We supply post rooms and small shops that price their own mail. They need a counter balance scale for letters that always works, because a wrong weight means wrong postage.

1. It weighs up to 16 oz (454 g) in half-ounce steps, as the tariff does. No battery or mains, and no loose weights to lose.
2. The clerk sets a step with one finger. The push should be 1 to 3 N wherever the finger lands, and the setting must not creep.
3. On a balanced scale, 3 g more must show as at least 5 mm of movement at the place the clerk watches.
4. Letters are put down carelessly. Wherever the letter's centre lies on the pan, the reading must stay within a quarter ounce (7 g).
5. Most of the mail is long envelopes, 110 x 240 mm. One must lie on the pan without touching any other part.
6. It stands on a flat counter. With everything in its furthest working position it stays within 275 mm long, 130 mm wide and 135 mm high. It is carried about, so 1.5 kg at most.
7. People will pick it up by whatever comes to hand, the pan included. Set down again, it must find its working position without tools.
8. Zero must be correctable on the counter, without workshop tools. Nothing that comes to hand in doing so may be lead.
9. It is used indoors, dry but dusty, and nobody will oil it.
10. We expect to sell 2,000 a year at a middle price: plain trade equipment that lasts.
11. The maker is a small iron foundry with its own machine shop. That volume won't pay for press tools or dies, and one fitter adjusts each scale at the bench against master weights.

**Design reasoning**

**What the half ounce asks of the lever**

With no loose weights, one captive weight slides along an unequal-arm beam. Half an ounce is 14.17 g. On a 44 mm load arm with notches 3.2 mm apart, the poise must weigh 14.17 × 44 / 3.2 = 195 g. Thirty-two steps take 102.4 mm.

The 275 mm limit and the plate fix the arm. With the same poise, a 60 mm arm needs 140 mm of travel and makes the scale about 300 mm long. A 30 mm arm puts the steps 2.2 mm apart and brings the plate's end within 6 mm of the poise, whose face starts at 18 mm and whose top lies only 4.5 mm below the plate's with the beam level.

The load pivot carries the letter and a 204 g pan, 6.5 N. With poise and beam, the fulcrum carries about 9 N.

**Plate above the beam, held upright from below**

A hanging pan is stable by itself, but the envelope would run into the posts. Clearing them takes an arm of about 62 mm, and the scale grows past 300 mm. So the plate stands on a yoke above the beam, where it would topple if left alone.

A stem runs down from the yoke into the base, and a check link joins its foot to a post plumb below the fulcrum. Link and load arm are both 44 mm and parallel, so the stem stays upright as it rises and falls. The link lies 88.5 mm below the knife edges. A full load at the plate's end, 42 mm off centre, puts 4.45 × 42 / 88.5 = 2.1 N along it and, pin friction apart, leaves the reading alone.

**Edges instead of pins**

Plain 3 mm pins at both pivots would rub with (9 + 6.5) × 0.15 × 1.5 = 3.5 N mm, or 8 g on the plate. That hides the 3 g we must show. The beam therefore rocks on square tool-steel knives, set on a corner, in 120° Vs. The 90° edge has 15° free on each side, and the swing is 3° each way.

Both edges lie 3 mm above the beam's centre line. The poise's centre of gravity hangs 7.6 mm below them and the beam's about 2.5 mm, so gravity brings the beam back to level. Holding it at the end of its swing takes (195 × 7.6 + 75 × 2.5) × sin 3° / 44 = 2 g.

The knives are 48.7 mm long between hard faces 49 mm apart. Their ends are bevelled so that they touch only level with the edge, where rubbing has almost no lever. At the fulcrum these faces are case-hardened covers; in the yoke they are spring-steel strips.

**A step the finger can feel**

A smooth beam with a clamp screw takes more than one finger. Here a 2.5 mm dowel across the roof of the poise's slot rests between rounded crests on the beam. The flank it must climb stands at 34°, so a 3° tilt can't shift it. Without friction, a push level with the dowel starts it at 1.9 N × tan 34° = 1.3 N.

A push tips the poise on one end of the slot's roof and lifts the tooth 0.5 mm over the crest. The slot leaves 1.4 mm under the beam for this. A shoulder stops the poise just inside zero, and a pin stops it beyond full load.

In solid brass this 26 x 43 mm poise would weigh 179 g. A lead slug in its foot brings it to 195 g and can be pared to set the span. A pressed brass plug shuts it in.

**Zero in a cup**

Cast yokes vary in weight, so the yoke carries a cup for loose shot, 20 mm in bore and 22 mm deep. It holds 6.7 cm³, about 31 g of zinc-plated steel shot, and half a cup is the normal charge. Lead shot would need less room, but it could be picked out. The stem runs up through the cup and takes a thumb nut as its lid, which comes off in five turns.

**Stops, and being picked up**

Tip up, the yoke lands on the turret's rim. Tip down, the link meets a stop under the deck. Lifting the scale by its plate brings the link to that same stop. With the poise fully out, the stem then pulls with 12.2 + 6.5 − 2.0 = 17 N.

If the pan strays sideways, its cup meets the turret's throat after 1.5 mm. That lets the edge wander about 2.5 mm, and the load V's lip is 4.2 mm out, so the edge drops back in unless the pan has also turned. At the fulcrum, hoods on the covers let the knife lift 1 mm in Vs 2 mm deep.

**Making 2,000 a year without press tools**

- Base and yoke: grey iron, sand cast with 1.1° of draft, milled only on working faces, and enamelled with the seats masked.
- Beam: 3 mm brass, laser cut. Notches, ticks and knife holes are finished from one zero, because a laser edge is no fit. The ounce figures are engraved in the same setting and filled with black.
- Knives and bearings: O1 steel, hardened to 60 HRC and ground, so every V is open to the wheel.
- Covers: milled, case-hardened and ground.
- Poise: turned brass, with its slot milled and broached right through.
- Letter plate, link and thrust strips: laser cut; the strips and one end of the plate are then bent.
- Stem, link post, pins, studs, plug and cap: turned.
- Bought: screws, dowels, clips, lead rod and shot.

**Order of assembly**

1. Pin the link to its post and press the post into the base. Stand the fulcrum bearings in their pockets.
2. Drive the knives into the beam against a jig's stop. Press the dowel into the poise, load and plug it, slide it on and fit the stop pin.
3. Press stem and studs into the yoke and rivet on the plate. Fit thrust strips and load bearings, lined up by a gauge bar, and lock them.
4. Add shot to a master weight and close the cup.
5. Hang the pan on the beam, lower the whole lever into the open-topped posts and screw on the covers.
6. Pin stem to link from below, trim the zero and test.

**Check against the brief**

1. Range and steps: met, 32 steps to 16 oz, with no power and no loose weights. With bare ticks the clerk would have to count them, so each ounce has its figure just short of its tick. The figures are just under 2 mm high: two digits then fit in the 3.2 mm of a half-ounce step, and the poise hides each figure until it is reached. The clerk reads the last figure in sight, and adds a half if its tick stands clear of the poise.
2. Finger push: missed on the light side. About 1.2 to 1.7 N is estimated at mid-height, but as little as 0.6 N on the poise's lowest third. A sprung plunger must replace the dowel, in a slot too close for the poise to tip; the spring is to be chosen by push tests from top to foot. The setting holds at both ends of the swing.
3. Sensitivity: met by calculation. 2 g takes the tip through 8 mm, and 3 g less the link pins' 1.5 g (point 4) through 6 mm; friction is to be tested.
4. Letter anywhere: met by calculation, to be tested with 16 oz along every edge. The knife supports the pan 24 mm each way, so 16 oz tips it beyond 24 + 204 × 24 / 454 = 35 mm from the middle, and 8 oz beyond 46 mm. The plate is 56 mm wide and ends at 28 mm. On a plate 118 mm wide, the pan would lean on the turret and misread by an estimated 5 to 11 g, and more at the very edge. Towards a corner, the link's pull can also drag the emptier V up its flank, and the pan then slews until its cup rubs in the turret. With 16 oz lying x mm from the middle along the beam and y mm across it, the V stays down while 454x / 88.5 is less than (658 − 454y / 24) × tan 30°, or x + 2.1y less than 74 mm. The plate's corners are therefore cut off where x + 2.1y reaches 68 mm, and it is 2 mm thick to keep the pan's weight. That leaves friction in the link's two pins, 2 × 2.1 × 0.15 × 1 / 44 = 0.014 N, or 1.5 g.
5. Envelope: met only when laid across the beam. On a flat plate, an envelope in the middle would lie about 6 mm from the poise at zero, and wider mail could touch it. The plate's end on that side is therefore turned up 12 mm, and holds mail up to about 160 mm wide 21 mm off. Wider mail, or an envelope laid lengthwise, rides over that edge, and a limp one could sag onto the poise. This stays open: the buyer is to be asked whether laying mail across will do; if not, the plate needs a rest that holds it clear.
6. Size and mass: met, 247 x 87 mm, 130 mm high to the plate's turned-up edge with the tip down, and 1.24 kg.
7. Picked up and set down: met by geometry for a pan that strays sideways, missed if it also turns. The forks' slits let the link turn about 6°, which moves the Vs 2 mm further, past their 4.2 mm lip. The slits must be narrowed, and lifting is to be tested.
8. Zero: met but for lead in two alloys, with steel shot under a thumb nut, moved with tweezers. The nut's free-cutting steel, like the stem's, has up to 0.35% lead in the alloy, and the C360 brass of the poise, which is first pushed to zero, about 3%. Unless the buyer allows that, nut and stem must change to 11SMn30 and the poise to a lead-free brass. The poise still holds 72 g of lead, out of reach, which a slip in the box must declare.
9. Dust, no oil: the pivots run dry. The load Vs face down; the fulcrum Vs sit behind covers but are open towards the beam. To be tested.
10. Price and life: not costed, and wear of the knives and the beam's brass crests isn't shown.
11. Tooling and adjustment: met, with no press tools or dies, and both adjustments done at the bench.

**What is to be done next**

Four jobs hold up the release:

1. Redraw the poise with its sprung plunger, which the model that follows doesn't have yet, and measure its push.
2. Try 16 oz along every edge of the plate.
3. Narrow the forks' slits, and run the tests left open under points 3, 7 and 9.
4. Cost the scale at 2,000 a year, test its wear, and put points 5 and 8 to the buyer.

design.py (build123d, millimetres) builds the pieces and their assembly, and ends with product, the parts list, where each made piece names the folder of its shop programs. Its other words: bodies: what moves as one, the first standing still; joins: how the copies of a body hold; joints: a tree, each at 0 in the pose drawn; holds_by: the pair that keeps a setting, or hand, or load; stops: copies that meet at the end of a range; loops: pins that close a linkage; followers: pushed along until they touch; order: each copy with the way it comes from, and how far; show: about six seconds of the product at work; set: formed after fitting; carries: the load of its use; yearly: how many are made in a year; spec: the ratings, loads, sizes and flows of such a product; turn: leaves its place by turning.

FILE: design.py
from math import cos, radians, sin, sqrt, tan

from build123d import *


# Lever: x = 0 at the fulcrum. The beam stands tip up, at the end of its swing.
FULCRUM_Z, ARM, SWING = 96, 44, 3
EDGE_UP = 3  # both edges lie over the beam's centre line, so gravity brings it back to level
PITCH, STEPS, ZERO_X = 3.2, 32, 18  # the 195 g poise balances half an ounce a notch
DRAFT, STOCK, WALL, FILLET = 1.1, 2, 4, 2  # castings
TIGHT, IRON_TIGHT, LEAD_IN = 0.02, 0.01, 0.3  # pressed pins; grey iron bears less, so there they have a knurl and a shoulder

# Plinth: a band, an ogee moulding and a raised deck
BASE_L, BASE_W, BASE_R, BAND_H = 124, 87, 12, 9
OGEE_IN, OGEE_R, OGEE_TOP, OGEE_LEAN, COVE_R, ROUND_R = 5, 8.5, 23.5, 12, 5, 5.5
DECK_L, DECK_W, DECK_R, DECK_Z, EDGE_R = 97, 61, 2, 25, 0.7

# Turret; rows are (z, length, width, corner radius)
TURRET_D, TURRET_Z, MOUTH_D, MOUTH_DEPTH, LIP_R = 32.5, 61, 28, 3, 1
THROAT_D, THROAT_DEPTH = 26, 15  # the cup meets it before the load knife can stray outside its Vs
FLARE = [(33, 38, 43, 7), (44, 33.5, 36.5, 12), (55, 31, 31, 15)]
SKIRT = [(24.5, 46, 53, 1.5), (29, 42, 48, 3), (35, 38.5, 43.5, 5), (44, 36, 39, 6), (54, 34.5, 35, 6)]  # corners taper to the deck
SHAFT = [(19, 40, 46, 4), (34, 30, 34, 5), (TURRET_Z - THROAT_DEPTH, 24.5, 24.5, 12), (72, 23, 23, 11.3)]
ARCH, ARCH_R, TOE_R, SKIRT_Z = [(0, 53), (10, 38), (14, 34.8)], 30, 5, 35

# Posts: open on top to take the lever, and closed by the hoods of their covers
POST_W = 14.4  # at the foot, widened by the pattern's draft
POST_IN, POST_OUT, POST_CROWN, POST_TOP, EYE_D = 18, 27, 14, 99, 7.5
FOOT_PROUD, FOOT_SPRING, FOOT_TOP = 0.4, 35, 44
COVER_W, COVER_T, COVER_R, COVER_EDGE, COVER_Z, COVER_TOP, COVER_GAP, HOOD_L = 11.5, 2, 3, 1.5, 79, 106, 0.3, 5
SCREW_Z, SCREW_HEAD, SCREW_HEAD_H, SCREW_SLOT, SPOT_D, SPOT_DEPTH = 85.5, 6, 1.8, 0.8, 6.5, 0.5  # DIN 85 M3
SCREW_D, SCREW_L, SCREW_PITCH, SCREW_CLEAR = 3, 6, 0.5, 3.4

# Square knives, set on a corner in wider V bearings; their points run between hard thrust faces
KNIFE_W, KNIFE_TAPER, POINT_ANGLE, POINT_LAND, THRUST_Y, END_PLAY, V_ANGLE = 4, 1 / 400, 20, 0.5, 24.5, 0.3, 120
POCKET_W, POCKET_DEPTH, POCKET_R = 8, 3.2, 1.7
SEAT_T, SEAT_FOOT, SEAT_TOP, SEAT_CHAMFER, SEAT_PLAY = 3, 4, 2, 2.2, 0.08  # the chamfers clear the pocket's round corners
BEARING_D, BEARING_PLAY, BEARING_Y, BEARING_TOP, SET_SCREW_Z, SET_SCREW_L = 3, 0.15, 20, 11, 7.5, 4  # ISO 4026 M3
HEAD_D, HEAD_Z, HEAD_CHAMFER, V_DEPTH = 8.8, 3, 2, 2.4  # the chamfer clears the thrust plate's bend
THRUST_W, THRUST_T, THRUST_R, THRUST_DOWN = 12, 0.5, 2, 12  # the load knife can drop 4.2, or 9.6 with the cup open

# Beam, from its centre line under the fulcrum; its back and belly each run through two arcs
BEAM_T, BEAM_H, TIP_X, TIP_SAG, SHOULDER_X, SHOULDER_H, SHOULDER_FOOT = 3, 11, 161, 1, 15.5, 11.5, 8
BUTT_H, BUTT_GAP = 1, 0.3  # the shoulder's foot stops the poise just past the zero notch
BACK_LINE, BACK_R = [(-17, 7), (-5, 10), (3, SHOULDER_H)], (-30, 22)
BELLY_LINE, BELLY_R = [(ZERO_X, -BEAM_H / 2), (4, -8), (-4, -9.5)], (-40, 20)
TAIL_R = 6
CREST_R, TICK_DEPTH, TICK_LONG, TICK_SHORT = 1.6, 0.25, 4.8, 3.6
FIGURE_SIZE, FIGURE_X, FIGURE_Y = 2.6, -1.8, -1.5  # two digits fit in one step, so the poise hides a figure until it is reached
TOOTH_X = ZERO_X + 4 * PITCH  # the tooth is in the middle of the poise, so the notches run on four past the last tick
PIN_D, STOP_PIN_L, STOP_PIN_X = 2.5, 8, 151  # ISO 2338 dowel pins

# Poise, from the beam's centre line
POISE_D, POISE_DOWN = 26, 24.5
POISE_UP, POISE_DOME, POISE_EDGE = 16, 2.5, 0.7
POISE_BORE, BORE_TOP, SLUG_D, SLUG_L, PLUG_T, PLUG_TIGHT = 24, -8, 23.8, 14.2, 2, 0.04
TOOTH_L, TOOTH_HOLE_L = 16, 17.5
SLOT_W, SLOT_OVER, SLOT_UNDER = 3.3, 0.1, 1.4  # a push tips the poise on one end of its roof, and its floor stays clear

# Yoke, from the load edge; the flare is (half width, z)
YOKE_W, YOKE_T, YOKE_R, YOKE_TOP, YOKE_BOTTOM, CROTCH_Z, CROTCH_R = 58, 4, 16, 18, -34, -28.5, 11
YOKE_FLARE = [(5, YOKE_BOTTOM - 1), (7.2, -5), (14.5, YOKE_TOP + STOCK)]
LUG_D, PAD_W, PAD_STOCK = 9, 8, 1.2
CUP_D, CUP_TOP, CUP_BLEND = 24, -21, 1.5
CUP_LOWER_D, CUP_CONE, CUP_FOOT, CUP_FOOT_D, CUP_BORE, CUP_DEPTH = 23, -43.5, -48, 7, 20, 22
CAP_D, CAP_RIM, CAP_H, KNOB_D, NECK_Z, NECK_R = 23, 2, 7.8, 6, 5, 4.5
CAP_THREAD_L, RECESS_D, RECESS_W, RECESS_DEPTH = 2.5, 19, 6, 2  # five turns free the cap under the beam's tail
BALLAST_H = CUP_DEPTH / 2  # half a cup of shot
PLATE_L, PLATE_W, PLATE_T, PLATE_R = 84, 56, 2, 1
PLATE_REACH, PLATE_SLOPE = 68, 2.1  # x + 2.1y at the cut corners; beyond 74, 16 oz drags a V off its edge
FENCE_W, FENCE_H, FENCE_R = 26, 14, 2  # the turned-up end that keeps mail off the poise
STUD_D, STUD_L, RIVET_D, RIVET_SINK = 5, 6, 3, 0.5

# Check link, its forks and its stop
LINK_Z, LINK_H, LINK_T, LINK_HOLE = 7.5, 7, 1, 2.1
LINK_PIN_D, LINK_PIN_PLAY, LINK_PIN_L, LINK_PIN_HEAD, LINK_PIN_HEAD_H = 2, 0.05, 6.7, 3.5, 1
CLIP_AT, CLIP_GROOVE_D, CLIP_GROOVE_W, CLIP_D, CLIP_T, CLIP_MOUTH = 5.3, 1.5, 0.5, 4, 0.4, 1.3  # DIN 6799 1.5
FORK_D, FORK_END, SLIT_W, SLIT_UP = 5, 3.5, 1.5, 4.5
SHANK_D, SHANK_L, UNDERCUT_D, UNDERCUT_W, PILLAR_TIP = 4, 5, 3.8, 0.9, 5
BOSS_D, BOSS_Z, BOSS_HOLE_DEPTH, STOP_D, STOP_X = 12, 14, 6.5, 8, 20

# Sizes that follow from the others
LOAD_X, DROP = -ARM * cos(radians(SWING)), ARM * sin(radians(SWING))
LANDING, LUG_Z = TURRET_Z - (FULCRUM_Z - DROP), HEAD_Z + THRUST_T
STOP_Z = LINK_Z + LINK_H / 2 / cos(radians(SWING)) + (STOP_X + STOP_D / 2) * tan(radians(SWING))
STEM_L, LINK_POST_L = FULCRUM_Z - LINK_Z + CUP_FOOT, BOSS_Z - LINK_Z
PILLAR_D, PILLAR_L = SHANK_D + IRON_TIGHT - 2 * LEAD_IN, CUP_TOP + CAP_THREAD_L - CUP_FOOT - SHANK_L
KNIFE_L, V_SLOPE, PIN_HOLE = 2 * THRUST_Y - END_PLAY, 1 / tan(radians(V_ANGLE / 2)), PIN_D - TIGHT
KNIFE_HOLES = [(0, EDGE_UP + KNIFE_W / sqrt(2)), (-ARM, EDGE_UP - KNIFE_W / sqrt(2))]
NOTCH = PITCH / 2 - CREST_R * (sqrt(2) - 1)
TOOTH_Z = BEAM_H / 2 - CREST_R + sqrt((CREST_R + PIN_D / 2) ** 2 - (PITCH / 2) ** 2)
SLOT_TOP, SLOT_BOTTOM = BEAM_H / 2 + SLOT_OVER, -BEAM_H / 2 - SLOT_UNDER
BUTT_X, POISE_RUN = TOOTH_X - POISE_D / 2 - BUTT_GAP, STOP_PIN_X - (PIN_D + POISE_D) / 2 - TOOTH_X
UP, DOWN = (Align.CENTER, Align.CENTER, Align.MIN), (Align.CENTER, Align.CENTER, Align.MAX)


def level_edges(part, z):
    return part.edges().filter_by(lambda edge: all(abs((edge @ t).Z - z) < 0.01 for t in (0, 0.5, 1)))


def tower(rows, ruled=False):
    with BuildPart() as body:
        for z, length, width, radius in rows:
            with BuildSketch(Plane.XY.offset(z)):
                RectangleRounded(length, width, radius)
        loft(ruled=ruled)
    return body.part


def plinth():
    with BuildPart() as body:
        with BuildSketch(Plane.XY.offset(-STOCK)):
            RectangleRounded(BASE_L, BASE_W, BASE_R)
        extrude(amount=STOCK + BAND_H, taper=DRAFT)
        with BuildSketch(Plane.XY.offset(BAND_H)):
            RectangleRounded(BASE_L - 2 * OGEE_IN, BASE_W - 2 * OGEE_IN, OGEE_R)
        extrude(amount=OGEE_TOP - BAND_H, taper=OGEE_LEAN)
        ledge = body.faces().filter_by(Plane.XY).sort_by(Axis.Z)[1]
        fillet(ledge.inner_wires()[0].edges(), COVE_R)
        fillet(ledge.outer_wire().edges(), EDGE_R)
        fillet(level_edges(body, OGEE_TOP), ROUND_R)
        with BuildSketch(Plane.XY.offset(DECK_Z - WALL)):
            RectangleRounded(DECK_L, DECK_W, DECK_R)
        extrude(amount=WALL, taper=DRAFT)
        fillet(level_edges(body, DECK_Z), EDGE_R)
    return body.part


def turret():
    """A round collar that flares into a square skirt, with a pointed arch on each side."""
    with BuildPart() as arches:
        for side in (Plane.XZ, Plane.YZ):
            with BuildSketch(side):
                with BuildLine():
                    RadiusArc(*ARCH[:2], ARCH_R)
                    RadiusArc(*ARCH[1:], -TOE_R)
                    Line(ARCH[2], (0, DECK_Z))
                    mirror(about=Plane.YZ)
                make_face()
            extrude(amount=TURRET_D, both=True)
        Box(DECK_W, DECK_W, SKIRT_Z, align=UP)
    with BuildPart() as body:
        add(tower(SKIRT))
        add(arches.part, mode=Mode.INTERSECT)
        add(tower(FLARE))
        with BuildSketch(Plane.XY.offset(SKIRT_Z)):
            Circle(TURRET_D / 2 + (TURRET_Z - SKIRT_Z) * tan(radians(DRAFT)))
        extrude(amount=TURRET_Z + STOCK - SKIRT_Z, taper=DRAFT)
    return body.part


def post():
    """The rear post: crowned outside, on a square foot with a pointed arch."""
    arch_x = POST_W / 2 + 2 * FOOT_PROUD
    with BuildPart() as foot:
        with BuildSketch(Plane.XY.offset(DECK_Z)), Locations((0, (POST_IN + POST_OUT) / 2)):
            RectangleRounded(POST_W + FOOT_PROUD, POST_OUT - POST_IN + 2 * FOOT_PROUD, EDGE_R)
        extrude(amount=FOOT_TOP - DECK_Z + 1, taper=DRAFT)
        with BuildSketch(Plane.XZ):
            with BuildLine():
                RadiusArc((0, FOOT_TOP), (arch_x, FOOT_SPRING), POST_W)
                Polyline((arch_x, FOOT_SPRING), (arch_x, 0), (0, 0))
                mirror(about=Plane.YZ)
            make_face()
        extrude(amount=-DECK_W, mode=Mode.INTERSECT)
    with BuildPart() as body:
        with BuildSketch(Plane.XY.offset(DECK_Z)):
            with Locations((0, POST_OUT - POST_CROWN)):
                Circle(POST_CROWN)
            with Locations((0, POST_IN)):
                Rectangle(POST_W, POST_W, align=(Align.CENTER, Align.MIN), mode=Mode.INTERSECT)
        extrude(amount=POST_TOP + STOCK - DECK_Z, taper=DRAFT)
        fillet(body.faces().sort_by(Axis.Y)[0].edges().sort_by(SortBy.LENGTH)[-2:], FILLET)
        add(foot.part)
    return body.part


def base_outside():
    with BuildPart() as body:
        with Locations((-ARM / 2, 0)):
            add(plinth())
        with PolarLocations(0, 2):
            add(post())
        with Locations((-ARM, 0)):
            add(turret())
        deck = body.faces().filter_by(Plane.XY).sort_by(SortBy.AREA)[-2]
        fillet([edge for wire in deck.inner_wires() for edge in wire.edges()], FILLET)
    return body.part


def base_hollow():
    # The room under the deck and up the turret, round the link's boss and stop
    inset = OGEE_IN + WALL
    with BuildPart() as room:
        with BuildSketch(Plane.XY.offset(-STOCK)), Locations((-ARM / 2, 0)):
            RectangleRounded(BASE_L - 2 * WALL, BASE_W - 2 * WALL, BASE_R - WALL)
        extrude(amount=STOCK + BAND_H - WALL, taper=2 * DRAFT)
        with BuildSketch(Plane.XY.offset(BAND_H - WALL)), Locations((-ARM / 2, 0)):
            RectangleRounded(BASE_L - 2 * inset, BASE_W - 2 * inset, OGEE_R)
        extrude(amount=OGEE_TOP - BAND_H, taper=OGEE_LEAN)
        fillet(level_edges(room, BAND_H - WALL) + level_edges(room, OGEE_TOP - WALL), FILLET)
        for x, z, d in ((0, BOSS_Z, BOSS_D), (-STOP_X, STOP_Z, STOP_D)):
            with BuildSketch(Plane.XY.offset(z - STOCK)), Locations((x, 0)):
                Circle(d / 2 - STOCK * tan(radians(2 * DRAFT)))
            extrude(amount=DECK_Z - z, taper=-2 * DRAFT, mode=Mode.SUBTRACT)
        fillet([wire.edge() for wire in room.faces().sort_by(Axis.Z)[-1].inner_wires()], FILLET)
        with Locations((-ARM, 0)):
            add(tower(SHAFT, ruled=True))
    return room.part


def make_base():
    with BuildPart() as base:
        add(base_outside())
        split(bisect_by=Plane.XY)
        split(bisect_by=Plane.XY.offset(POST_TOP), keep=Keep.BOTTOM)
        with Locations((-ARM, 0, TURRET_Z)):
            Cylinder(TURRET_D, 2 * STOCK, align=UP, mode=Mode.SUBTRACT)
            fillet(level_edges(base, TURRET_Z), LIP_R)
            CounterBoreHole(THROAT_D / 2, MOUTH_D / 2, MOUTH_DEPTH, THROAT_DEPTH)
        add(base_hollow(), mode=Mode.SUBTRACT)
        # Faces of the link's boss and stop, and the seat of the link post
        with Locations((0, 0, BOSS_Z), (-STOP_X, 0, STOP_Z)):
            Cylinder(BOSS_D / 2 + 1, 2 * STOCK, align=DOWN, mode=Mode.SUBTRACT)
        with Locations((0, 0, BOSS_Z)):
            Cylinder(SHANK_D / 2, BOSS_HOLE_DEPTH, align=UP, mode=Mode.SUBTRACT)
        # Cover seats, pockets for the bearings, room for the knife, and screw holes
        with Locations((0, THRUST_Y + WALL, COVER_Z), (0, -THRUST_Y - WALL, COVER_Z)):
            Box(2 * POST_W, 2 * WALL, POST_TOP, align=UP, mode=Mode.SUBTRACT)
        with BuildSketch(Plane.XZ.offset(THRUST_Y), Plane.XZ.offset(-THRUST_Y)), Locations((0, FULCRUM_Z - SEAT_FOOT)):
            RectangleRounded(POCKET_W, 2 * POCKET_W, POCKET_R, align=(Align.CENTER, Align.MIN))
        extrude(amount=POCKET_DEPTH, both=True, mode=Mode.SUBTRACT)
        with Locations(Plane.XZ * Pos(0, POST_TOP)):
            Hole(EYE_D / 2)
        with Locations(Plane.XZ * Pos(0, SCREW_Z)):
            Hole(SCREW_D / 2)
    return base.part


def make_thrust_cover():
    # Built round its screw hole. The hood sits on the post, so the cover can't turn and the knife can't lift out.
    r, low, high = COVER_W / 2, COVER_Z + COVER_GAP - SCREW_Z, COVER_TOP - COVER_W / 2 - SCREW_Z
    with BuildPart() as cover:
        with BuildSketch() as outline:
            with BuildLine():
                FilletPolyline((-r, high), (-r, low), (r, low), (r, high), radius=COVER_R)
                CenterArc((0, high), r, 0, 180)
            make_face()
        extrude(amount=COVER_T)
        fillet(level_edges(cover, COVER_T), COVER_EDGE)
        with BuildSketch():
            add(outline.sketch)
            with Locations((0, POST_TOP - SCREW_Z)):
                Rectangle(POST_W, POST_TOP, align=(Align.CENTER, Align.MAX), mode=Mode.SUBTRACT)
                Circle(EYE_D / 2, mode=Mode.SUBTRACT)
        extrude(amount=-HOOD_L)
        with Locations((0, 0, COVER_T)):
            CounterBoreHole(SCREW_CLEAR / 2, SPOT_D / 2, SPOT_DEPTH)
    return cover.part


def make_cover_screw():
    with BuildPart() as screw:
        Cylinder(SCREW_HEAD / 2, SCREW_HEAD_H, align=UP)
        fillet(level_edges(screw, SCREW_HEAD_H), SCREW_HEAD / 4)
        with Locations((0, 0, SCREW_HEAD_H)):
            Box(2 * SCREW_HEAD, SCREW_SLOT, SCREW_HEAD_H, mode=Mode.SUBTRACT)
        Cylinder(SCREW_D / 2, SCREW_L, align=DOWN)
    return screw.part


def beam_outline():
    top, end = BEAM_H / 2, TIP_X - TIP_SAG
    with BuildSketch() as outline:
        with BuildLine():
            for points, radii in ((BACK_LINE, BACK_R), (BELLY_LINE, BELLY_R)):
                RadiusArc(*points[:2], radii[0])
                RadiusArc(*points[1:], radii[1])
            Polyline(BACK_LINE[2], (SHOULDER_X, SHOULDER_H), (SHOULDER_X, SHOULDER_FOOT),
                     (BUTT_X, top + BUTT_H), (BUTT_X, top), (end, top))
            ThreePointArc((end, top), (TIP_X, 0), (end, -top))
            Line((end, -top), BELLY_LINE[0])
            Line(BELLY_LINE[2], (-ARM, -TAIL_R))
            CenterArc((-ARM, 0), TAIL_R, 90, 180)
            Line((-ARM, TAIL_R), BACK_LINE[0])
        make_face()
    return outline.sketch


def make_beam():
    divisions = [ZERO_X + step * PITCH for step in range(STEPS + 1)]
    with BuildSketch() as notch:
        with BuildLine():
            crest = CenterArc((PITCH / 2, -CREST_R), CREST_R, 90, 45)
            Line(crest @ 1, (0, -NOTCH))
            Line(crest @ 0, (0, NOTCH))
            mirror(about=Plane.YZ)
        make_face()
    with BuildPart() as beam:
        with BuildSketch():
            add(beam_outline())
            with Locations([(TOOTH_X + step * PITCH, BEAM_H / 2) for step in range(STEPS + 1)]):
                add(notch.sketch, mode=Mode.SUBTRACT)
            with Locations(KNIFE_HOLES):
                Rectangle(KNIFE_W, KNIFE_W, rotation=45, mode=Mode.SUBTRACT)
        extrude(amount=BEAM_T / 2, both=True)
        with Locations((STOP_PIN_X, 0)):
            Hole(PIN_HOLE / 2)
        # Ticks: long for ounces, short for halves
        for first, length in enumerate((TICK_LONG, TICK_SHORT)):
            with BuildSketch(Plane.XZ.offset(-BEAM_H / 2)), Locations([(x, BEAM_T / 2) for x in divisions[first::2]]):
                RegularPolygon(TICK_DEPTH, 4)
            extrude(amount=length, mode=Mode.SUBTRACT)
        # Ounce figures, each just short of its tick
        with BuildSketch(Plane.XY.offset(BEAM_T / 2)):
            for ounce, x in enumerate(divisions[::2]):
                with Locations((x + FIGURE_X, FIGURE_Y)):
                    Text(str(ounce), FIGURE_SIZE, align=(Align.CENTER, Align.CENTER))
        extrude(amount=-TICK_DEPTH, mode=Mode.SUBTRACT)
    return beam.part


def make_knife_pivot():
    # The edge lies on the x axis. The two back faces taper: the knife slips through the beam and is driven only the last 10 mm
    end, slope = KNIFE_L / 2, tan(radians(POINT_ANGLE))
    with BuildPart() as knife:
        for x in (-end, end):
            width = KNIFE_W + TIGHT - x * KNIFE_TAPER
            with BuildSketch(Plane.YZ.offset(x)):
                Rectangle(width, width, align=Align.MAX)
        loft(ruled=True)
        for side in (1, -1):
            split(bisect_by=Plane((side * end, -POINT_LAND, 0), z_dir=(-side, slope, slope)))
    return knife.part


def seat_outline():
    half, lip = (POCKET_W - SEAT_PLAY) / 2, SEAT_TOP / V_SLOPE
    with BuildSketch() as outline:
        Polygon((0, 0), (0, -SEAT_FOOT), (half, -SEAT_FOOT), (half, SEAT_TOP), (lip, SEAT_TOP), align=None)
        mirror(about=Plane.YZ)
        chamfer(outline.vertices().group_by(Axis.Y)[0], SEAT_CHAMFER)
    return outline.sketch


def make_fulcrum_bearing():
    # A V plate that stands in the post's pocket, shut in by the cover
    with BuildPart() as bearing:
        extrude(seat_outline(), SEAT_T / 2, both=True)
    return bearing.part


def make_load_bearing():
    # An open V across the head; the head bears under the yoke's lug, and a set screw locks the shank
    with BuildPart() as bearing:
        with Locations((0, 0, HEAD_Z)):
            Cylinder(HEAD_D / 2, HEAD_Z + V_DEPTH, align=DOWN)
        chamfer(level_edges(bearing, HEAD_Z), HEAD_CHAMFER)
        Cylinder((BEARING_D - BEARING_PLAY) / 2, BEARING_TOP, align=UP)
        chamfer(level_edges(bearing, BEARING_TOP), LEAD_IN)
        with BuildSketch(Plane.XZ):
            Polygon((0, 0), (-HEAD_D, -HEAD_D * V_SLOPE), (HEAD_D, -HEAD_D * V_SLOPE), align=None)
        extrude(amount=HEAD_D, both=True, mode=Mode.SUBTRACT)
    return bearing.part

def make_thrust_plate():
    # Hard strip, hung on the load bearing's shank. It lines the arm further down than the knife's point can drop
    face = THRUST_Y - BEARING_Y
    with BuildPart() as plate:
        with BuildSketch(Plane.XZ):
            with BuildLine():
                x, z = face + THRUST_T / 2, THRUST_T / 2
                FilletPolyline((-face, z), (x, z), (x, -HEAD_Z - THRUST_DOWN), radius=THRUST_R + THRUST_T / 2)
            trace(line_width=THRUST_T)
        extrude(amount=THRUST_W / 2, both=True)
        ends = [plate.faces().sort_by(axis)[0] for axis in (Axis.X, Axis.Z)]
        fillet([edge for end in ends for edge in end.edges().sort_by(SortBy.LENGTH)[:2]], PLATE_R)
        Hole(SCREW_CLEAR / 2)
    return plate.part


def make_set_screw():
    with BuildPart() as screw:
        Cylinder(SCREW_D / 2, SET_SCREW_L, align=DOWN)
        chamfer(level_edges(screw, -SET_SCREW_L), LEAD_IN)
        with BuildSketch():
            RegularPolygon(SCREW_D / 4, 6, major_radius=False)
        extrude(amount=-SCREW_D / 2, mode=Mode.SUBTRACT)
    return screw.part


def poise_profile():
    crown = (0, POISE_UP + POISE_DOME)
    with BuildSketch() as half:
        with BuildLine():
            side = Polyline(crown, (0, -POISE_DOWN), (POISE_D / 2, -POISE_DOWN), (POISE_D / 2, POISE_UP))
            TangentArc(crown, side @ 1, tangent=(1, 0))
        make_face()
        fillet(half.vertices().group_by(Axis.X)[-1], POISE_EDGE)
    return half.sketch


def make_poise():
    with BuildPart() as poise:
        with BuildSketch(Plane.XZ):
            add(poise_profile())
        revolve(axis=Axis.Z)
        with Locations((0, 0, BORE_TOP)):
            Cylinder(POISE_BORE / 2, BORE_TOP + POISE_DOWN, align=DOWN, mode=Mode.SUBTRACT)
        with Locations((0, 0, SLOT_BOTTOM)):
            Box(2 * POISE_D, SLOT_W, SLOT_TOP - SLOT_BOTTOM, align=UP, mode=Mode.SUBTRACT)
        # The tooth is a dowel, pressed in from the back across the slot's roof
        with Locations(Plane.ZX.offset(POISE_D / 2) * Pos(TOOTH_Z, 0)):
            Hole(PIN_HOLE / 2, TOOTH_HOLE_L)
    return poise.part


def make_poise_filling():
    # A plain lead slug, pared to set the span; the plug is pressed down on it
    with BuildPart() as slug:
        Cylinder(SLUG_D / 2, SLUG_L, align=DOWN)
    return slug.part

def make_poise_plug():
    # Knurled round its rim
    with BuildPart() as plug:
        Cylinder((POISE_BORE + PLUG_TIGHT) / 2, PLUG_T, align=UP)
        chamfer(level_edges(plug, PLUG_T), LEAD_IN)
    return plug.part


def yoke_casting():
    top, inside = YOKE_TOP + STOCK, YOKE_W / 2 - YOKE_T
    crown = YOKE_R * tan(radians(DRAFT))
    with BuildPart() as yoke:
        with BuildSketch(Plane.YZ), Locations((0, YOKE_TOP)):
            RectangleRounded(YOKE_W, 2 * (YOKE_TOP - YOKE_BOTTOM), YOKE_R)
            RectangleRounded(2 * inside, 2 * (YOKE_TOP - CROTCH_Z), CROTCH_R, mode=Mode.SUBTRACT)
        extrude(amount=YOKE_R)
        draft(yoke.faces().filter_by(Axis.X, reverse=True), Plane.YZ, DRAFT)
        mirror(about=Plane.YZ)
        # Lugs for the bearings
        with BuildSketch(Plane.XY.offset(LUG_Z - STOCK)), PolarLocations(BEARING_Y, 2, 90):
            Circle(LUG_D / 2)
            Rectangle(inside + YOKE_T / 2 - BEARING_Y, LUG_D, align=(Align.MIN, Align.CENTER))
        extrude(amount=top)
        fillet(yoke.edges(Select.NEW).filter_by(Axis.Z), FILLET)
        # The arms flare toward the plate
        with BuildSketch(Plane.XZ):
            with BuildLine():
                shank = Polyline((0, YOKE_FLARE[0][1]), *YOKE_FLARE[:2])
                flare = TangentArc(*YOKE_FLARE[1:], tangent=shank % 1)
                Line(flare @ 1, (0, top + crown))
                mirror(about=Plane.YZ)
            make_face()
        extrude(amount=YOKE_W, both=True, mode=Mode.INTERSECT)
        fillet([edge for edge in yoke.edges() if abs(edge.center().X) > LUG_D / 2 + FILLET and edge.center().Z < YOKE_TOP], LIP_R)
        # Balance cup, blended into the bow
        with BuildSketch(Plane.XZ):
            Polygon((0, CUP_CONE), (CUP_D / 2, CUP_CONE), (CUP_D / 2, CUP_TOP + STOCK - 2 * crown), (0, CUP_TOP + STOCK), align=None)
        revolve(axis=Axis.Z)
        fillet(yoke.edges(Select.NEW), CUP_BLEND)
        # The cup's lower part and the seats of the thrust plates, with stock for milling
        with BuildSketch(Plane.XZ):
            lower = CUP_LOWER_D / 2 + PAD_STOCK
            Polygon((0, CUP_FOOT - STOCK), (CUP_FOOT_D / 2, CUP_FOOT - STOCK + crown), (lower, CUP_CONE), (lower, LANDING - 0.5),
                    (0, CROTCH_Z), align=None)
        revolve(axis=Axis.Z)
        with Locations((0, inside, -THRUST_DOWN), (0, -inside, -THRUST_DOWN)):
            Box(PAD_W, 2 * PAD_STOCK, THRUST_DOWN + LUG_Z, align=UP)
    return yoke.part


def make_yoke():
    with BuildPart() as yoke:
        add(yoke_casting())
        split(bisect_by=Plane.XY.offset(YOKE_TOP), keep=Keep.BOTTOM)
        split(bisect_by=Plane.XY.offset(CUP_FOOT))
        # Seats of the bearings and thrust plates
        with BuildSketch(Plane.YZ), Locations((0, LUG_Z)):
            corner = THRUST_R + THRUST_T
            RectangleRounded(2 * (THRUST_Y + THRUST_T), LUG_Z + THRUST_DOWN + corner, corner, align=(Align.CENTER, Align.MAX))
        extrude(amount=CUP_D, both=True, mode=Mode.SUBTRACT)
        # Flats that land on the turret, and the part of the cup that hangs in it
        with BuildSketch(Plane.XY.offset(LANDING)):
            Circle(YOKE_W / 2)
            Circle(CUP_LOWER_D / 2, mode=Mode.SUBTRACT)
        extrude(amount=-CUP_D, mode=Mode.SUBTRACT)
        with Locations((0, 0, CUP_TOP)):
            Cylinder(CUP_D / 2 + 1, 2 * STOCK, align=UP, mode=Mode.SUBTRACT)
            CounterBoreHole(SHANK_D / 2, CUP_BORE / 2, CUP_DEPTH, CUP_TOP - CUP_FOOT)
        for y in (BEARING_Y, -BEARING_Y):
            with Locations((0, y, YOKE_TOP)):
                CounterBoreHole(BEARING_D / 2, STUD_D / 2, STUD_L, YOKE_TOP)
            with Locations(Plane.YZ * Pos(y, SET_SCREW_Z)):
                Cylinder(SCREW_D / 2, LUG_D, align=DOWN, mode=Mode.SUBTRACT)
    return yoke.part


def cap_profile():
    with BuildSketch() as half:
        with BuildLine():
            neck = RadiusArc((KNOB_D / 2, CAP_H), (CAP_D / 4, NECK_Z), -NECK_R)
            dome = TangentArc(neck @ 1, (CAP_D / 2, CAP_RIM), tangent=neck % 1)
            Polyline(dome @ 1, (CAP_D / 2, 0), (0, 0), (0, CAP_H), neck @ 0)
        make_face()
    return half.sketch


def make_cup_cap():
    # A thumb nut on the top of the stem, finely knurled round its rim and hollowed below
    with BuildPart() as cap:
        with BuildSketch(Plane.XZ):
            add(cap_profile())
            with Locations((RECESS_D / 2 - RECESS_W, 0)):
                Rectangle(RECESS_W, RECESS_DEPTH, align=Align.MIN, mode=Mode.SUBTRACT)
        revolve(axis=Axis.Z)
        Hole(SCREW_D / 2)
    return cap.part


def make_ballast():
    with BuildPart() as shot:
        Cylinder(CUP_BORE / 2 - LEAD_IN, BALLAST_H, align=UP)
        Hole(SHANK_D / 2)
    return shot.part


def make_letter_plate():
    with BuildPart() as plate:
        with BuildSketch() as outline:
            with Locations((-PLATE_L / 2, 0)):
                Rectangle(PLATE_L - PLATE_T - FENCE_R, PLATE_W, align=(Align.MIN, Align.CENTER))
            side = PLATE_REACH / PLATE_SLOPE
            Polygon((PLATE_REACH, 0), (0, side), (-PLATE_REACH, 0), (0, -side), align=None, mode=Mode.INTERSECT)
            fillet(outline.vertices(), PLATE_R)
        extrude(amount=PLATE_T)
        # The end towards the poise is turned up
        with BuildSketch(Plane.XZ):
            with BuildLine():
                x, z = (PLATE_L - PLATE_T) / 2, PLATE_T / 2
                FilletPolyline((0, z), (x, z), (x, FENCE_H), radius=FENCE_R + PLATE_T / 2)
            trace(line_width=PLATE_T)
        extrude(amount=FENCE_W / 2, both=True)
        fillet(plate.faces().sort_by(Axis.Z)[-1].edges().sort_by(SortBy.LENGTH)[:2], PLATE_R)
        with Locations((0, BEARING_Y, PLATE_T), (0, -BEARING_Y, PLATE_T)):
            CounterSinkHole(RIVET_D / 2, RIVET_D / 2 + RIVET_SINK, counter_sink_angle=90)
    return plate.part


def make_plate_stud():
    # The shank is knurled; the tail is peened into the plate's countersink and dressed flush
    with BuildPart() as stud:
        Cylinder((STUD_D + IRON_TIGHT) / 2, STUD_L, align=DOWN)
        chamfer(level_edges(stud, -STUD_L), LEAD_IN)
        Cylinder(RIVET_D / 2, PLATE_T, align=UP)
        with Locations((0, 0, PLATE_T)):
            Cone(RIVET_D / 2, RIVET_D / 2 + RIVET_SINK, RIVET_SINK, align=DOWN)
    return stud.part


def fork(length):
    # A rod with a knurled shank, slit for the check link; length runs from the pin to the shoulder
    with BuildPart() as rod:
        with Locations((0, 0, length)):
            Cylinder(FORK_D / 2, length + FORK_END, align=DOWN)
            Cylinder(UNDERCUT_D / 2, UNDERCUT_W, align=UP)
        with Locations((0, 0, length + UNDERCUT_W)):
            Cylinder((SHANK_D + IRON_TIGHT) / 2, SHANK_L - UNDERCUT_W, align=UP)
        chamfer(level_edges(rod, length + SHANK_L), LEAD_IN)
        with Locations((0, 0, SLIT_UP)):
            Box(2 * FORK_D, SLIT_W, SLIT_UP + FORK_END, align=DOWN, mode=Mode.SUBTRACT)
        with Locations(Plane.XZ):
            Hole(LINK_PIN_D / 2)
    return rod.part


def make_stem():
    # It runs on through the cup, and its threaded tip takes the cap
    with BuildPart() as stem:
        add(fork(STEM_L))
        with Locations((0, 0, STEM_L + SHANK_L)):
            Cylinder(PILLAR_D / 2, PILLAR_L - PILLAR_TIP, align=UP)
            Cylinder(SCREW_D / 2, PILLAR_L, align=UP)
    return stem.part


def make_link_post():
    return fork(LINK_POST_L)


def make_check_link():
    # As long as the load arm and parallel to it, so the plate stays level
    with BuildPart() as link:
        with BuildSketch():
            SlotCenterPoint((-ARM / 2, 0), (0, 0), LINK_H)
        extrude(amount=LINK_T / 2, both=True)
        with Locations((0, 0), (-ARM, 0)):
            Hole(LINK_HOLE / 2)
    return link.part


def make_link_pin():
    # A headed pin that slips through fork and link by hand
    with BuildPart() as pin:
        Cylinder((LINK_PIN_D - LINK_PIN_PLAY) / 2, LINK_PIN_L, align=UP)
        chamfer(level_edges(pin, LINK_PIN_L), LEAD_IN)
        with BuildSketch(Plane.XY.offset(CLIP_AT)):
            Circle(LINK_PIN_D)
            Circle(CLIP_GROOVE_D / 2, mode=Mode.SUBTRACT)
        extrude(amount=CLIP_GROOVE_W, mode=Mode.SUBTRACT)
        Cylinder(LINK_PIN_HEAD / 2, LINK_PIN_HEAD_H, align=DOWN)
    return pin.part


def make_link_clip():
    with BuildPart() as clip:
        with BuildSketch():
            Circle(CLIP_D / 2)
            Circle(CLIP_GROOVE_D / 2, mode=Mode.SUBTRACT)
            Rectangle(CLIP_D, CLIP_MOUTH, align=(Align.MIN, Align.CENTER), mode=Mode.SUBTRACT)
        extrude(amount=CLIP_T)
    return clip.part


def make_pin(length):
    with BuildPart() as pin:
        Cylinder(PIN_D / 2, length, align=UP)
        chamfer(pin.edges().filter_by(GeomType.CIRCLE), PIN_D / 10)
    return pin.part


ON_BEAM = Pos(0, 0, FULCRUM_Z) * Rot(Y=-SWING) * Pos(0, 0, -EDGE_UP)
ON_POISE = ON_BEAM * Pos(TOOTH_X, 0, 0)
ON_YOKE = Pos(LOAD_X, 0, FULCRUM_Z - DROP)
ON_LINK = Pos(0, 0, LINK_Z) * Rot(Y=-SWING)
ON_FORKS = [ON_LINK * Pos(x, -FORK_D / 2, 0) * Rot(Y=SWING) * Rot(X=-90) for x in (0, -ARM)]
UPRIGHT, SIDES = Rot(X=90), (Rot(Z=0), Rot(Z=180))

if __name__ == "__main__":
    knife, cover, screw, set_screw = make_knife_pivot(), make_thrust_cover(), make_cover_screw(), make_set_screw()
    seat, bearing, thrust_plate, stud = make_fulcrum_bearing(), make_load_bearing(), make_thrust_plate(), make_plate_stud()
    link_pin, clip = make_link_pin(), make_link_clip()
    assembly = Compound(children=[
        Location() * make_base(),  # Base-1
        *[side * Pos(0, POCKET_DEPTH / 2 - THRUST_Y, FULCRUM_Z) * UPRIGHT * seat for side in SIDES],  # Fulcrum bearing
        *[side * Pos(0, -THRUST_Y, SCREW_Z) * UPRIGHT * cover for side in SIDES],  # Thrust cover
        *[side * Pos(0, SPOT_DEPTH - THRUST_Y - COVER_T, SCREW_Z) * UPRIGHT * Rot(Z=-30) * screw for side in SIDES],  # Cover screw
        ON_BEAM * UPRIGHT * make_beam(),  # Beam-1
        ON_BEAM * Pos(0, 0, EDGE_UP) * Rot(Z=90) * Rot(X=-135) * knife,  # Knife pivot-1
        ON_BEAM * Pos(-ARM, 0, EDGE_UP) * Rot(Z=90) * Rot(X=45) * knife,  # Knife pivot-2
        ON_BEAM * Pos(STOP_PIN_X, STOP_PIN_L / 2, 0) * UPRIGHT * make_pin(STOP_PIN_L),  # Stop pin-1
        ON_POISE * make_poise(),  # Poise-1
        ON_POISE * Pos(0, POISE_D / 2, TOOTH_Z) * UPRIGHT * make_pin(TOOTH_L),  # Poise tooth-1
        ON_POISE * Pos(0, 0, BORE_TOP) * make_poise_filling(),  # Poise filling-1
        ON_POISE * Pos(0, 0, BORE_TOP - SLUG_L - PLUG_T) * make_poise_plug(),  # Poise plug-1
        ON_YOKE * make_yoke(),  # Yoke-1
        *[ON_YOKE * side * Pos(0, -BEARING_Y, 0) * bearing for side in SIDES],  # Load bearing
        *[ON_YOKE * side * Pos(0, -BEARING_Y, HEAD_Z) * Rot(Z=-90) * thrust_plate for side in SIDES],  # Thrust plate
        *[ON_YOKE * Pos((BEARING_PLAY - BEARING_D) / 2 - SET_SCREW_L, y, SET_SCREW_Z) * Rot(Y=-90) * set_screw
          for y in (-BEARING_Y, BEARING_Y)],  # Set screw
        *[ON_YOKE * side * Pos(0, -BEARING_Y, YOKE_TOP) * stud for side in SIDES],  # Plate stud
        ON_YOKE * Pos(0, 0, YOKE_TOP) * make_letter_plate(),  # Letter plate-1
        ON_YOKE * Pos(0, 0, CUP_TOP - CUP_DEPTH) * make_ballast(),  # Ballast-1
        ON_YOKE * Pos(0, 0, CUP_TOP) * make_cup_cap(),  # Cup cap-1
        Pos(LOAD_X, 0, LINK_Z - DROP) * make_stem(),  # Stem-1
        Pos(0, 0, LINK_Z) * make_link_post(),  # Link post-1
        ON_LINK * UPRIGHT * make_check_link(),  # Check link-1
        *[place * link_pin for place in ON_FORKS],  # Link pin
        *[place * Pos(0, 0, CLIP_AT) * Rot(Z=-90) * clip for place in ON_FORKS],  # Link clip
    ])

ALONG = [cos(radians(SWING)), 0, sin(radians(SWING))]
UNDER = [sin(radians(SWING)), 0, -cos(radians(SWING))]
HEEL = list((ON_POISE * Pos(POISE_D / 2, 0, SLOT_TOP)).position)  # the poise tips about it as its tooth rides over a crest
STEM_TOP = STEM_L + SHANK_L + PILLAR_L
ABOVE, BELOW, FRONT, BACK, LEFT = [0, 0, 1], [0, 0, -1], [0, -1, 0], [0, 1, 0], [-1, 0, 0]
product = {
    "name": "Postal beam scale, 16 oz",
    "yearly": 2000,
    "pieces": {
        "Base": {"folder": "base", "material": "cast iron", "finish": "black paint"},
        "Fulcrum bearing": {"folder": "fulcrum_bearing", "material": "tool steel O1", "finish": "blackened steel"},
        "Thrust cover": {"folder": "thrust_cover", "material": "case-hardening steel 16MnCr5", "finish": "blackened steel"},
        "Cover screw": {"bought": "DIN 85 slotted pan head screw M3x6", "material": "steel", "finish": "blackened steel", "grams": 0.6,
                        "threads": [{"male": True, "d": SCREW_D, "pitch": SCREW_PITCH, "from": [0, 0, 0], "to": [0, 0, -SCREW_L]}]},
        "Beam": {"folder": "beam", "material": "brass C260", "finish": "#94762f brass"},
        "Knife pivot": {"folder": "knife_pivot", "material": "tool steel O1", "finish": "blackened steel"},
        "Stop pin": {"bought": "ISO2338 2.5x8", "finish": "blackened steel"},
        "Poise": {"folder": "poise", "material": "brass C360", "finish": "#544739 brass"},
        "Poise tooth": {"bought": "ISO2338 2.5x16"},
        "Poise filling": {"bought": "lead rod 15/16 in, cut to length", "material": "lead", "finish": "lead", "grams": 71.6},
        "Poise plug": {"folder": "poise_plug", "material": "brass C360", "finish": "brass"},
        "Yoke": {"folder": "yoke", "material": "cast iron", "finish": "black paint"},
        "Load bearing": {"folder": "load_bearing", "material": "tool steel O1", "finish": "blackened steel"},
        "Thrust plate": {"folder": "thrust_plate", "material": "spring steel", "finish": "blackened steel"},
        "Set screw": {"bought": "ISO4026 M3x4", "finish": "blackened steel"},
        "Plate stud": {"folder": "plate_stud", "material": "brass C260", "finish": "#8f7d52 brass", "set": True},
        "Letter plate": {"folder": "letter_plate", "material": "brass C260", "finish": "#8f7d52 brass"},
        "Ballast": {"bought": "steel shot 2 mm, zinc plated", "material": "steel shot", "finish": "zinc steel", "grams": 15.9},
        "Cup cap": {"folder": "cup_cap", "material": "free-cutting steel 11SMnPb30", "finish": "blackened steel",
                    "threads": [{"male": False, "d": SCREW_D, "pitch": SCREW_PITCH, "from": [0, 0, 0], "to": [0, 0, CAP_H]}]},
        "Stem": {"folder": "stem", "material": "free-cutting steel 11SMnPb30", "finish": "blackened steel",
                 "threads": [{"male": True, "d": SCREW_D, "pitch": SCREW_PITCH,
                              "from": [0, 0, STEM_TOP], "to": [0, 0, STEM_TOP - PILLAR_TIP]}]},
        "Link post": {"folder": "link_post", "material": "free-cutting steel 11SMnPb30", "finish": "blackened steel"},
        "Check link": {"folder": "check_link", "material": "spring steel", "finish": "blackened steel"},
        "Link pin": {"folder": "link_pin", "material": "free-cutting steel 11SMnPb30", "finish": "blackened steel"},
        "Link clip": {"bought": "DIN6799 1.5"},
    },
    "bodies": {
        "frame": ["Base-1"],
        "beam": ["Beam-1", "Knife pivot-1", "Knife pivot-2", "Stop pin-1"],
        "poise": ["Poise-1", "Poise tooth-1", "Poise filling-1", "Poise plug-1"],
        "pan": ["Yoke-1", "Load bearing-1", "Load bearing-2", "Thrust plate-1", "Thrust plate-2", "Set screw-1", "Set screw-2",
                "Plate stud-1", "Plate stud-2", "Letter plate-1", "Ballast-1", "Cup cap-1", "Stem-1", "Link pin-2", "Link clip-2"],
        "link": ["Check link-1"],
    },
    "joins": [
        *[[f"Knife pivot-{n}", "Beam-1", "press"] for n in (1, 2)],
        *[[f"Plate stud-{n}", "Yoke-1", "press"] for n in (1, 2)],
        *[[f"Plate stud-{n}", "Letter plate-1", "stake"] for n in (1, 2)],
        ["Stop pin-1", "Beam-1", "press"], ["Poise tooth-1", "Poise-1", "press"], ["Poise plug-1", "Poise-1", "press"],
        ["Stem-1", "Yoke-1", "press"], ["Link post-1", "Base-1", "press"],
        ["Ballast-1", "Yoke-1", "rests"],
    ],
    "joints": [
        # The knives rock in Vs, kept there by weight; a hand can lift the tip on until the tail meets the cap's knob
        {"name": "swing", "type": "hinge", "on": "frame", "moves": "beam", "at": [0, 0, FULCRUM_Z], "axis": BACK,
         "range": [0, 2 * SWING], "holds_by": "load"},
        {"name": "load edge", "type": "hinge", "on": "beam", "moves": "pan", "at": [LOAD_X, 0, FULCRUM_Z - DROP], "axis": BACK},
        {"name": "check", "type": "hinge", "on": "frame", "moves": "link", "at": [0, 0, LINK_Z], "axis": BACK},
        # The poise's own weight holds its tooth in a notch; it can also tip the other way, or be lifted by the slot's play
        {"name": "poise", "type": "turn-slide", "on": "beam", "moves": "poise", "at": HEEL, "axis": ALONG, "about": BACK,
         "range": {"slide": [-BUTT_GAP, POISE_RUN], "turn": [0, 2.5]}, "holds_by": ["Poise tooth-1", "Beam-1"]},
    ],
    "loops": [{"between": ["link", "pan"], "at": [LOAD_X, 0, LINK_Z - DROP], "axis": BACK}],
    "followers": [{"joint": "poise.turn", "between": ["Poise tooth-1", "Beam-1"], "toward": -1}],
    "stops": [
        {"joint": "swing", "at": 0, "between": ["Yoke-1", "Base-1"]},
        {"joint": "swing", "at": 2 * SWING, "between": ["Check link-1", "Base-1"]},
        {"joint": "poise.slide", "at": -BUTT_GAP, "between": ["Poise-1", "Beam-1"]},
        {"joint": "poise.slide", "at": POISE_RUN, "between": ["Poise-1", "Stop pin-1"]},
    ],

    "order": [
        {"put": ["Base-1"]},
        {"group": "check", "steps": [
            {"put": ["Link post-1"]},
            {"put": ["Check link-1"], "from": BELOW, "travel": 10},
            {"put": ["Link pin-1"], "from": FRONT, "travel": 10},
            {"put": ["Link clip-1"], "from": BELOW, "travel": 5},
        ]},
        {"put": ["@check"], "from": BELOW, "travel": 25},  # the link lines up the fork
        {"put": ["Fulcrum bearing-1", "Fulcrum bearing-2"], "from": ABOVE, "travel": 10},
        {"group": "lever", "steps": [  # finished and gauged on the bench, then hung in the posts
            {"put": ["Beam-1"]},
            {"put": ["Knife pivot-1", "Knife pivot-2"], "from": FRONT, "travel": 30},  # by a punch on the bevel, to the jig's stop
            {"group": "weight", "steps": [
                {"put": ["Poise-1"]},
                {"put": ["Poise tooth-1"], "from": BACK, "travel": 20},
                {"put": ["Poise filling-1"], "from": UNDER, "travel": 20},
                {"put": ["Poise plug-1"], "from": UNDER, "travel": 5},
            ]},
            {"put": ["@weight"], "path": [[-NOTCH * v for v in UNDER], [150 * v for v in ALONG]]},
            {"put": ["Stop pin-1"], "from": FRONT, "travel": 10},
            {"group": "pan", "steps": [
                {"put": ["Yoke-1"]},
                {"put": ["Stem-1"], "from": BELOW, "travel": 30},  # on a blade, which lines up its fork
                {"put": ["Plate stud-1", "Plate stud-2"], "from": ABOVE, "travel": 10},
                {"put": ["Letter plate-1"], "from": ABOVE, "travel": 5},  # riveted with an anvil under each lug
                {"put": ["Thrust plate-1", "Thrust plate-2"], "from": LEFT, "travel": 50},
                {"put": ["Load bearing-1", "Load bearing-2"], "path": [[0, 0, -10], [-50, 0, 0]]},
                {"put": ["Set screw-1", "Set screw-2"], "from": LEFT, "travel": 50},  # a gauge bar holds the Vs in line and the plates home
                # Shot is poured in until the pan matches a master weight; a few pellets trim the zero at the final test
                {"put": ["Ballast-1"], "path": [[0, 0, CUP_DEPTH + CAP_THREAD_L + 0.5], [-50, 0, 0]]},
                {"put": ["Cup cap-1"], "path": [[0, 0, CAP_THREAD_L + 0.5], [-50, 0, 0]]},
            ]},
            {"put": ["@pan"], "path": [[0, 0, V_DEPTH + 1], [-60, 0, 0]]},
        ]},
        {"put": ["@lever"], "from": ABOVE, "travel": 105},
        {"put": ["Thrust cover-1"], "from": FRONT, "travel": 10},
        {"put": ["Cover screw-1"], "from": FRONT, "travel": 10},
        {"put": ["Thrust cover-2"], "from": BACK, "travel": 10},
        {"put": ["Cover screw-2"], "from": BACK, "travel": 10},
        {"put": ["Link pin-2"], "path": [[0, -10, 0], [0, 0, -10]]},
        {"put": ["Link clip-2"], "from": BELOW, "travel": 10},
    ],
    "show": [
        {"move": {"poise.slide": 20 * PITCH}, "seconds": 2},
        {"move": {"swing": 2 * SWING}, "seconds": 0.8},
        {"move": {"poise.slide": 18 * PITCH}, "seconds": 1},
        {"move": {"swing": SWING / 2}, "seconds": 0.9},
        {"move": {"swing": SWING}, "seconds": 1.2},
    ],
    "carries": [{"on": ["Letter plate-1"], "newtons": 4.5}],
    "spec": {"size": [247, 87, 126], "grams": 1240, "loads": [{"on": "Letter plate-1", "newtons": 4.5}]},
}
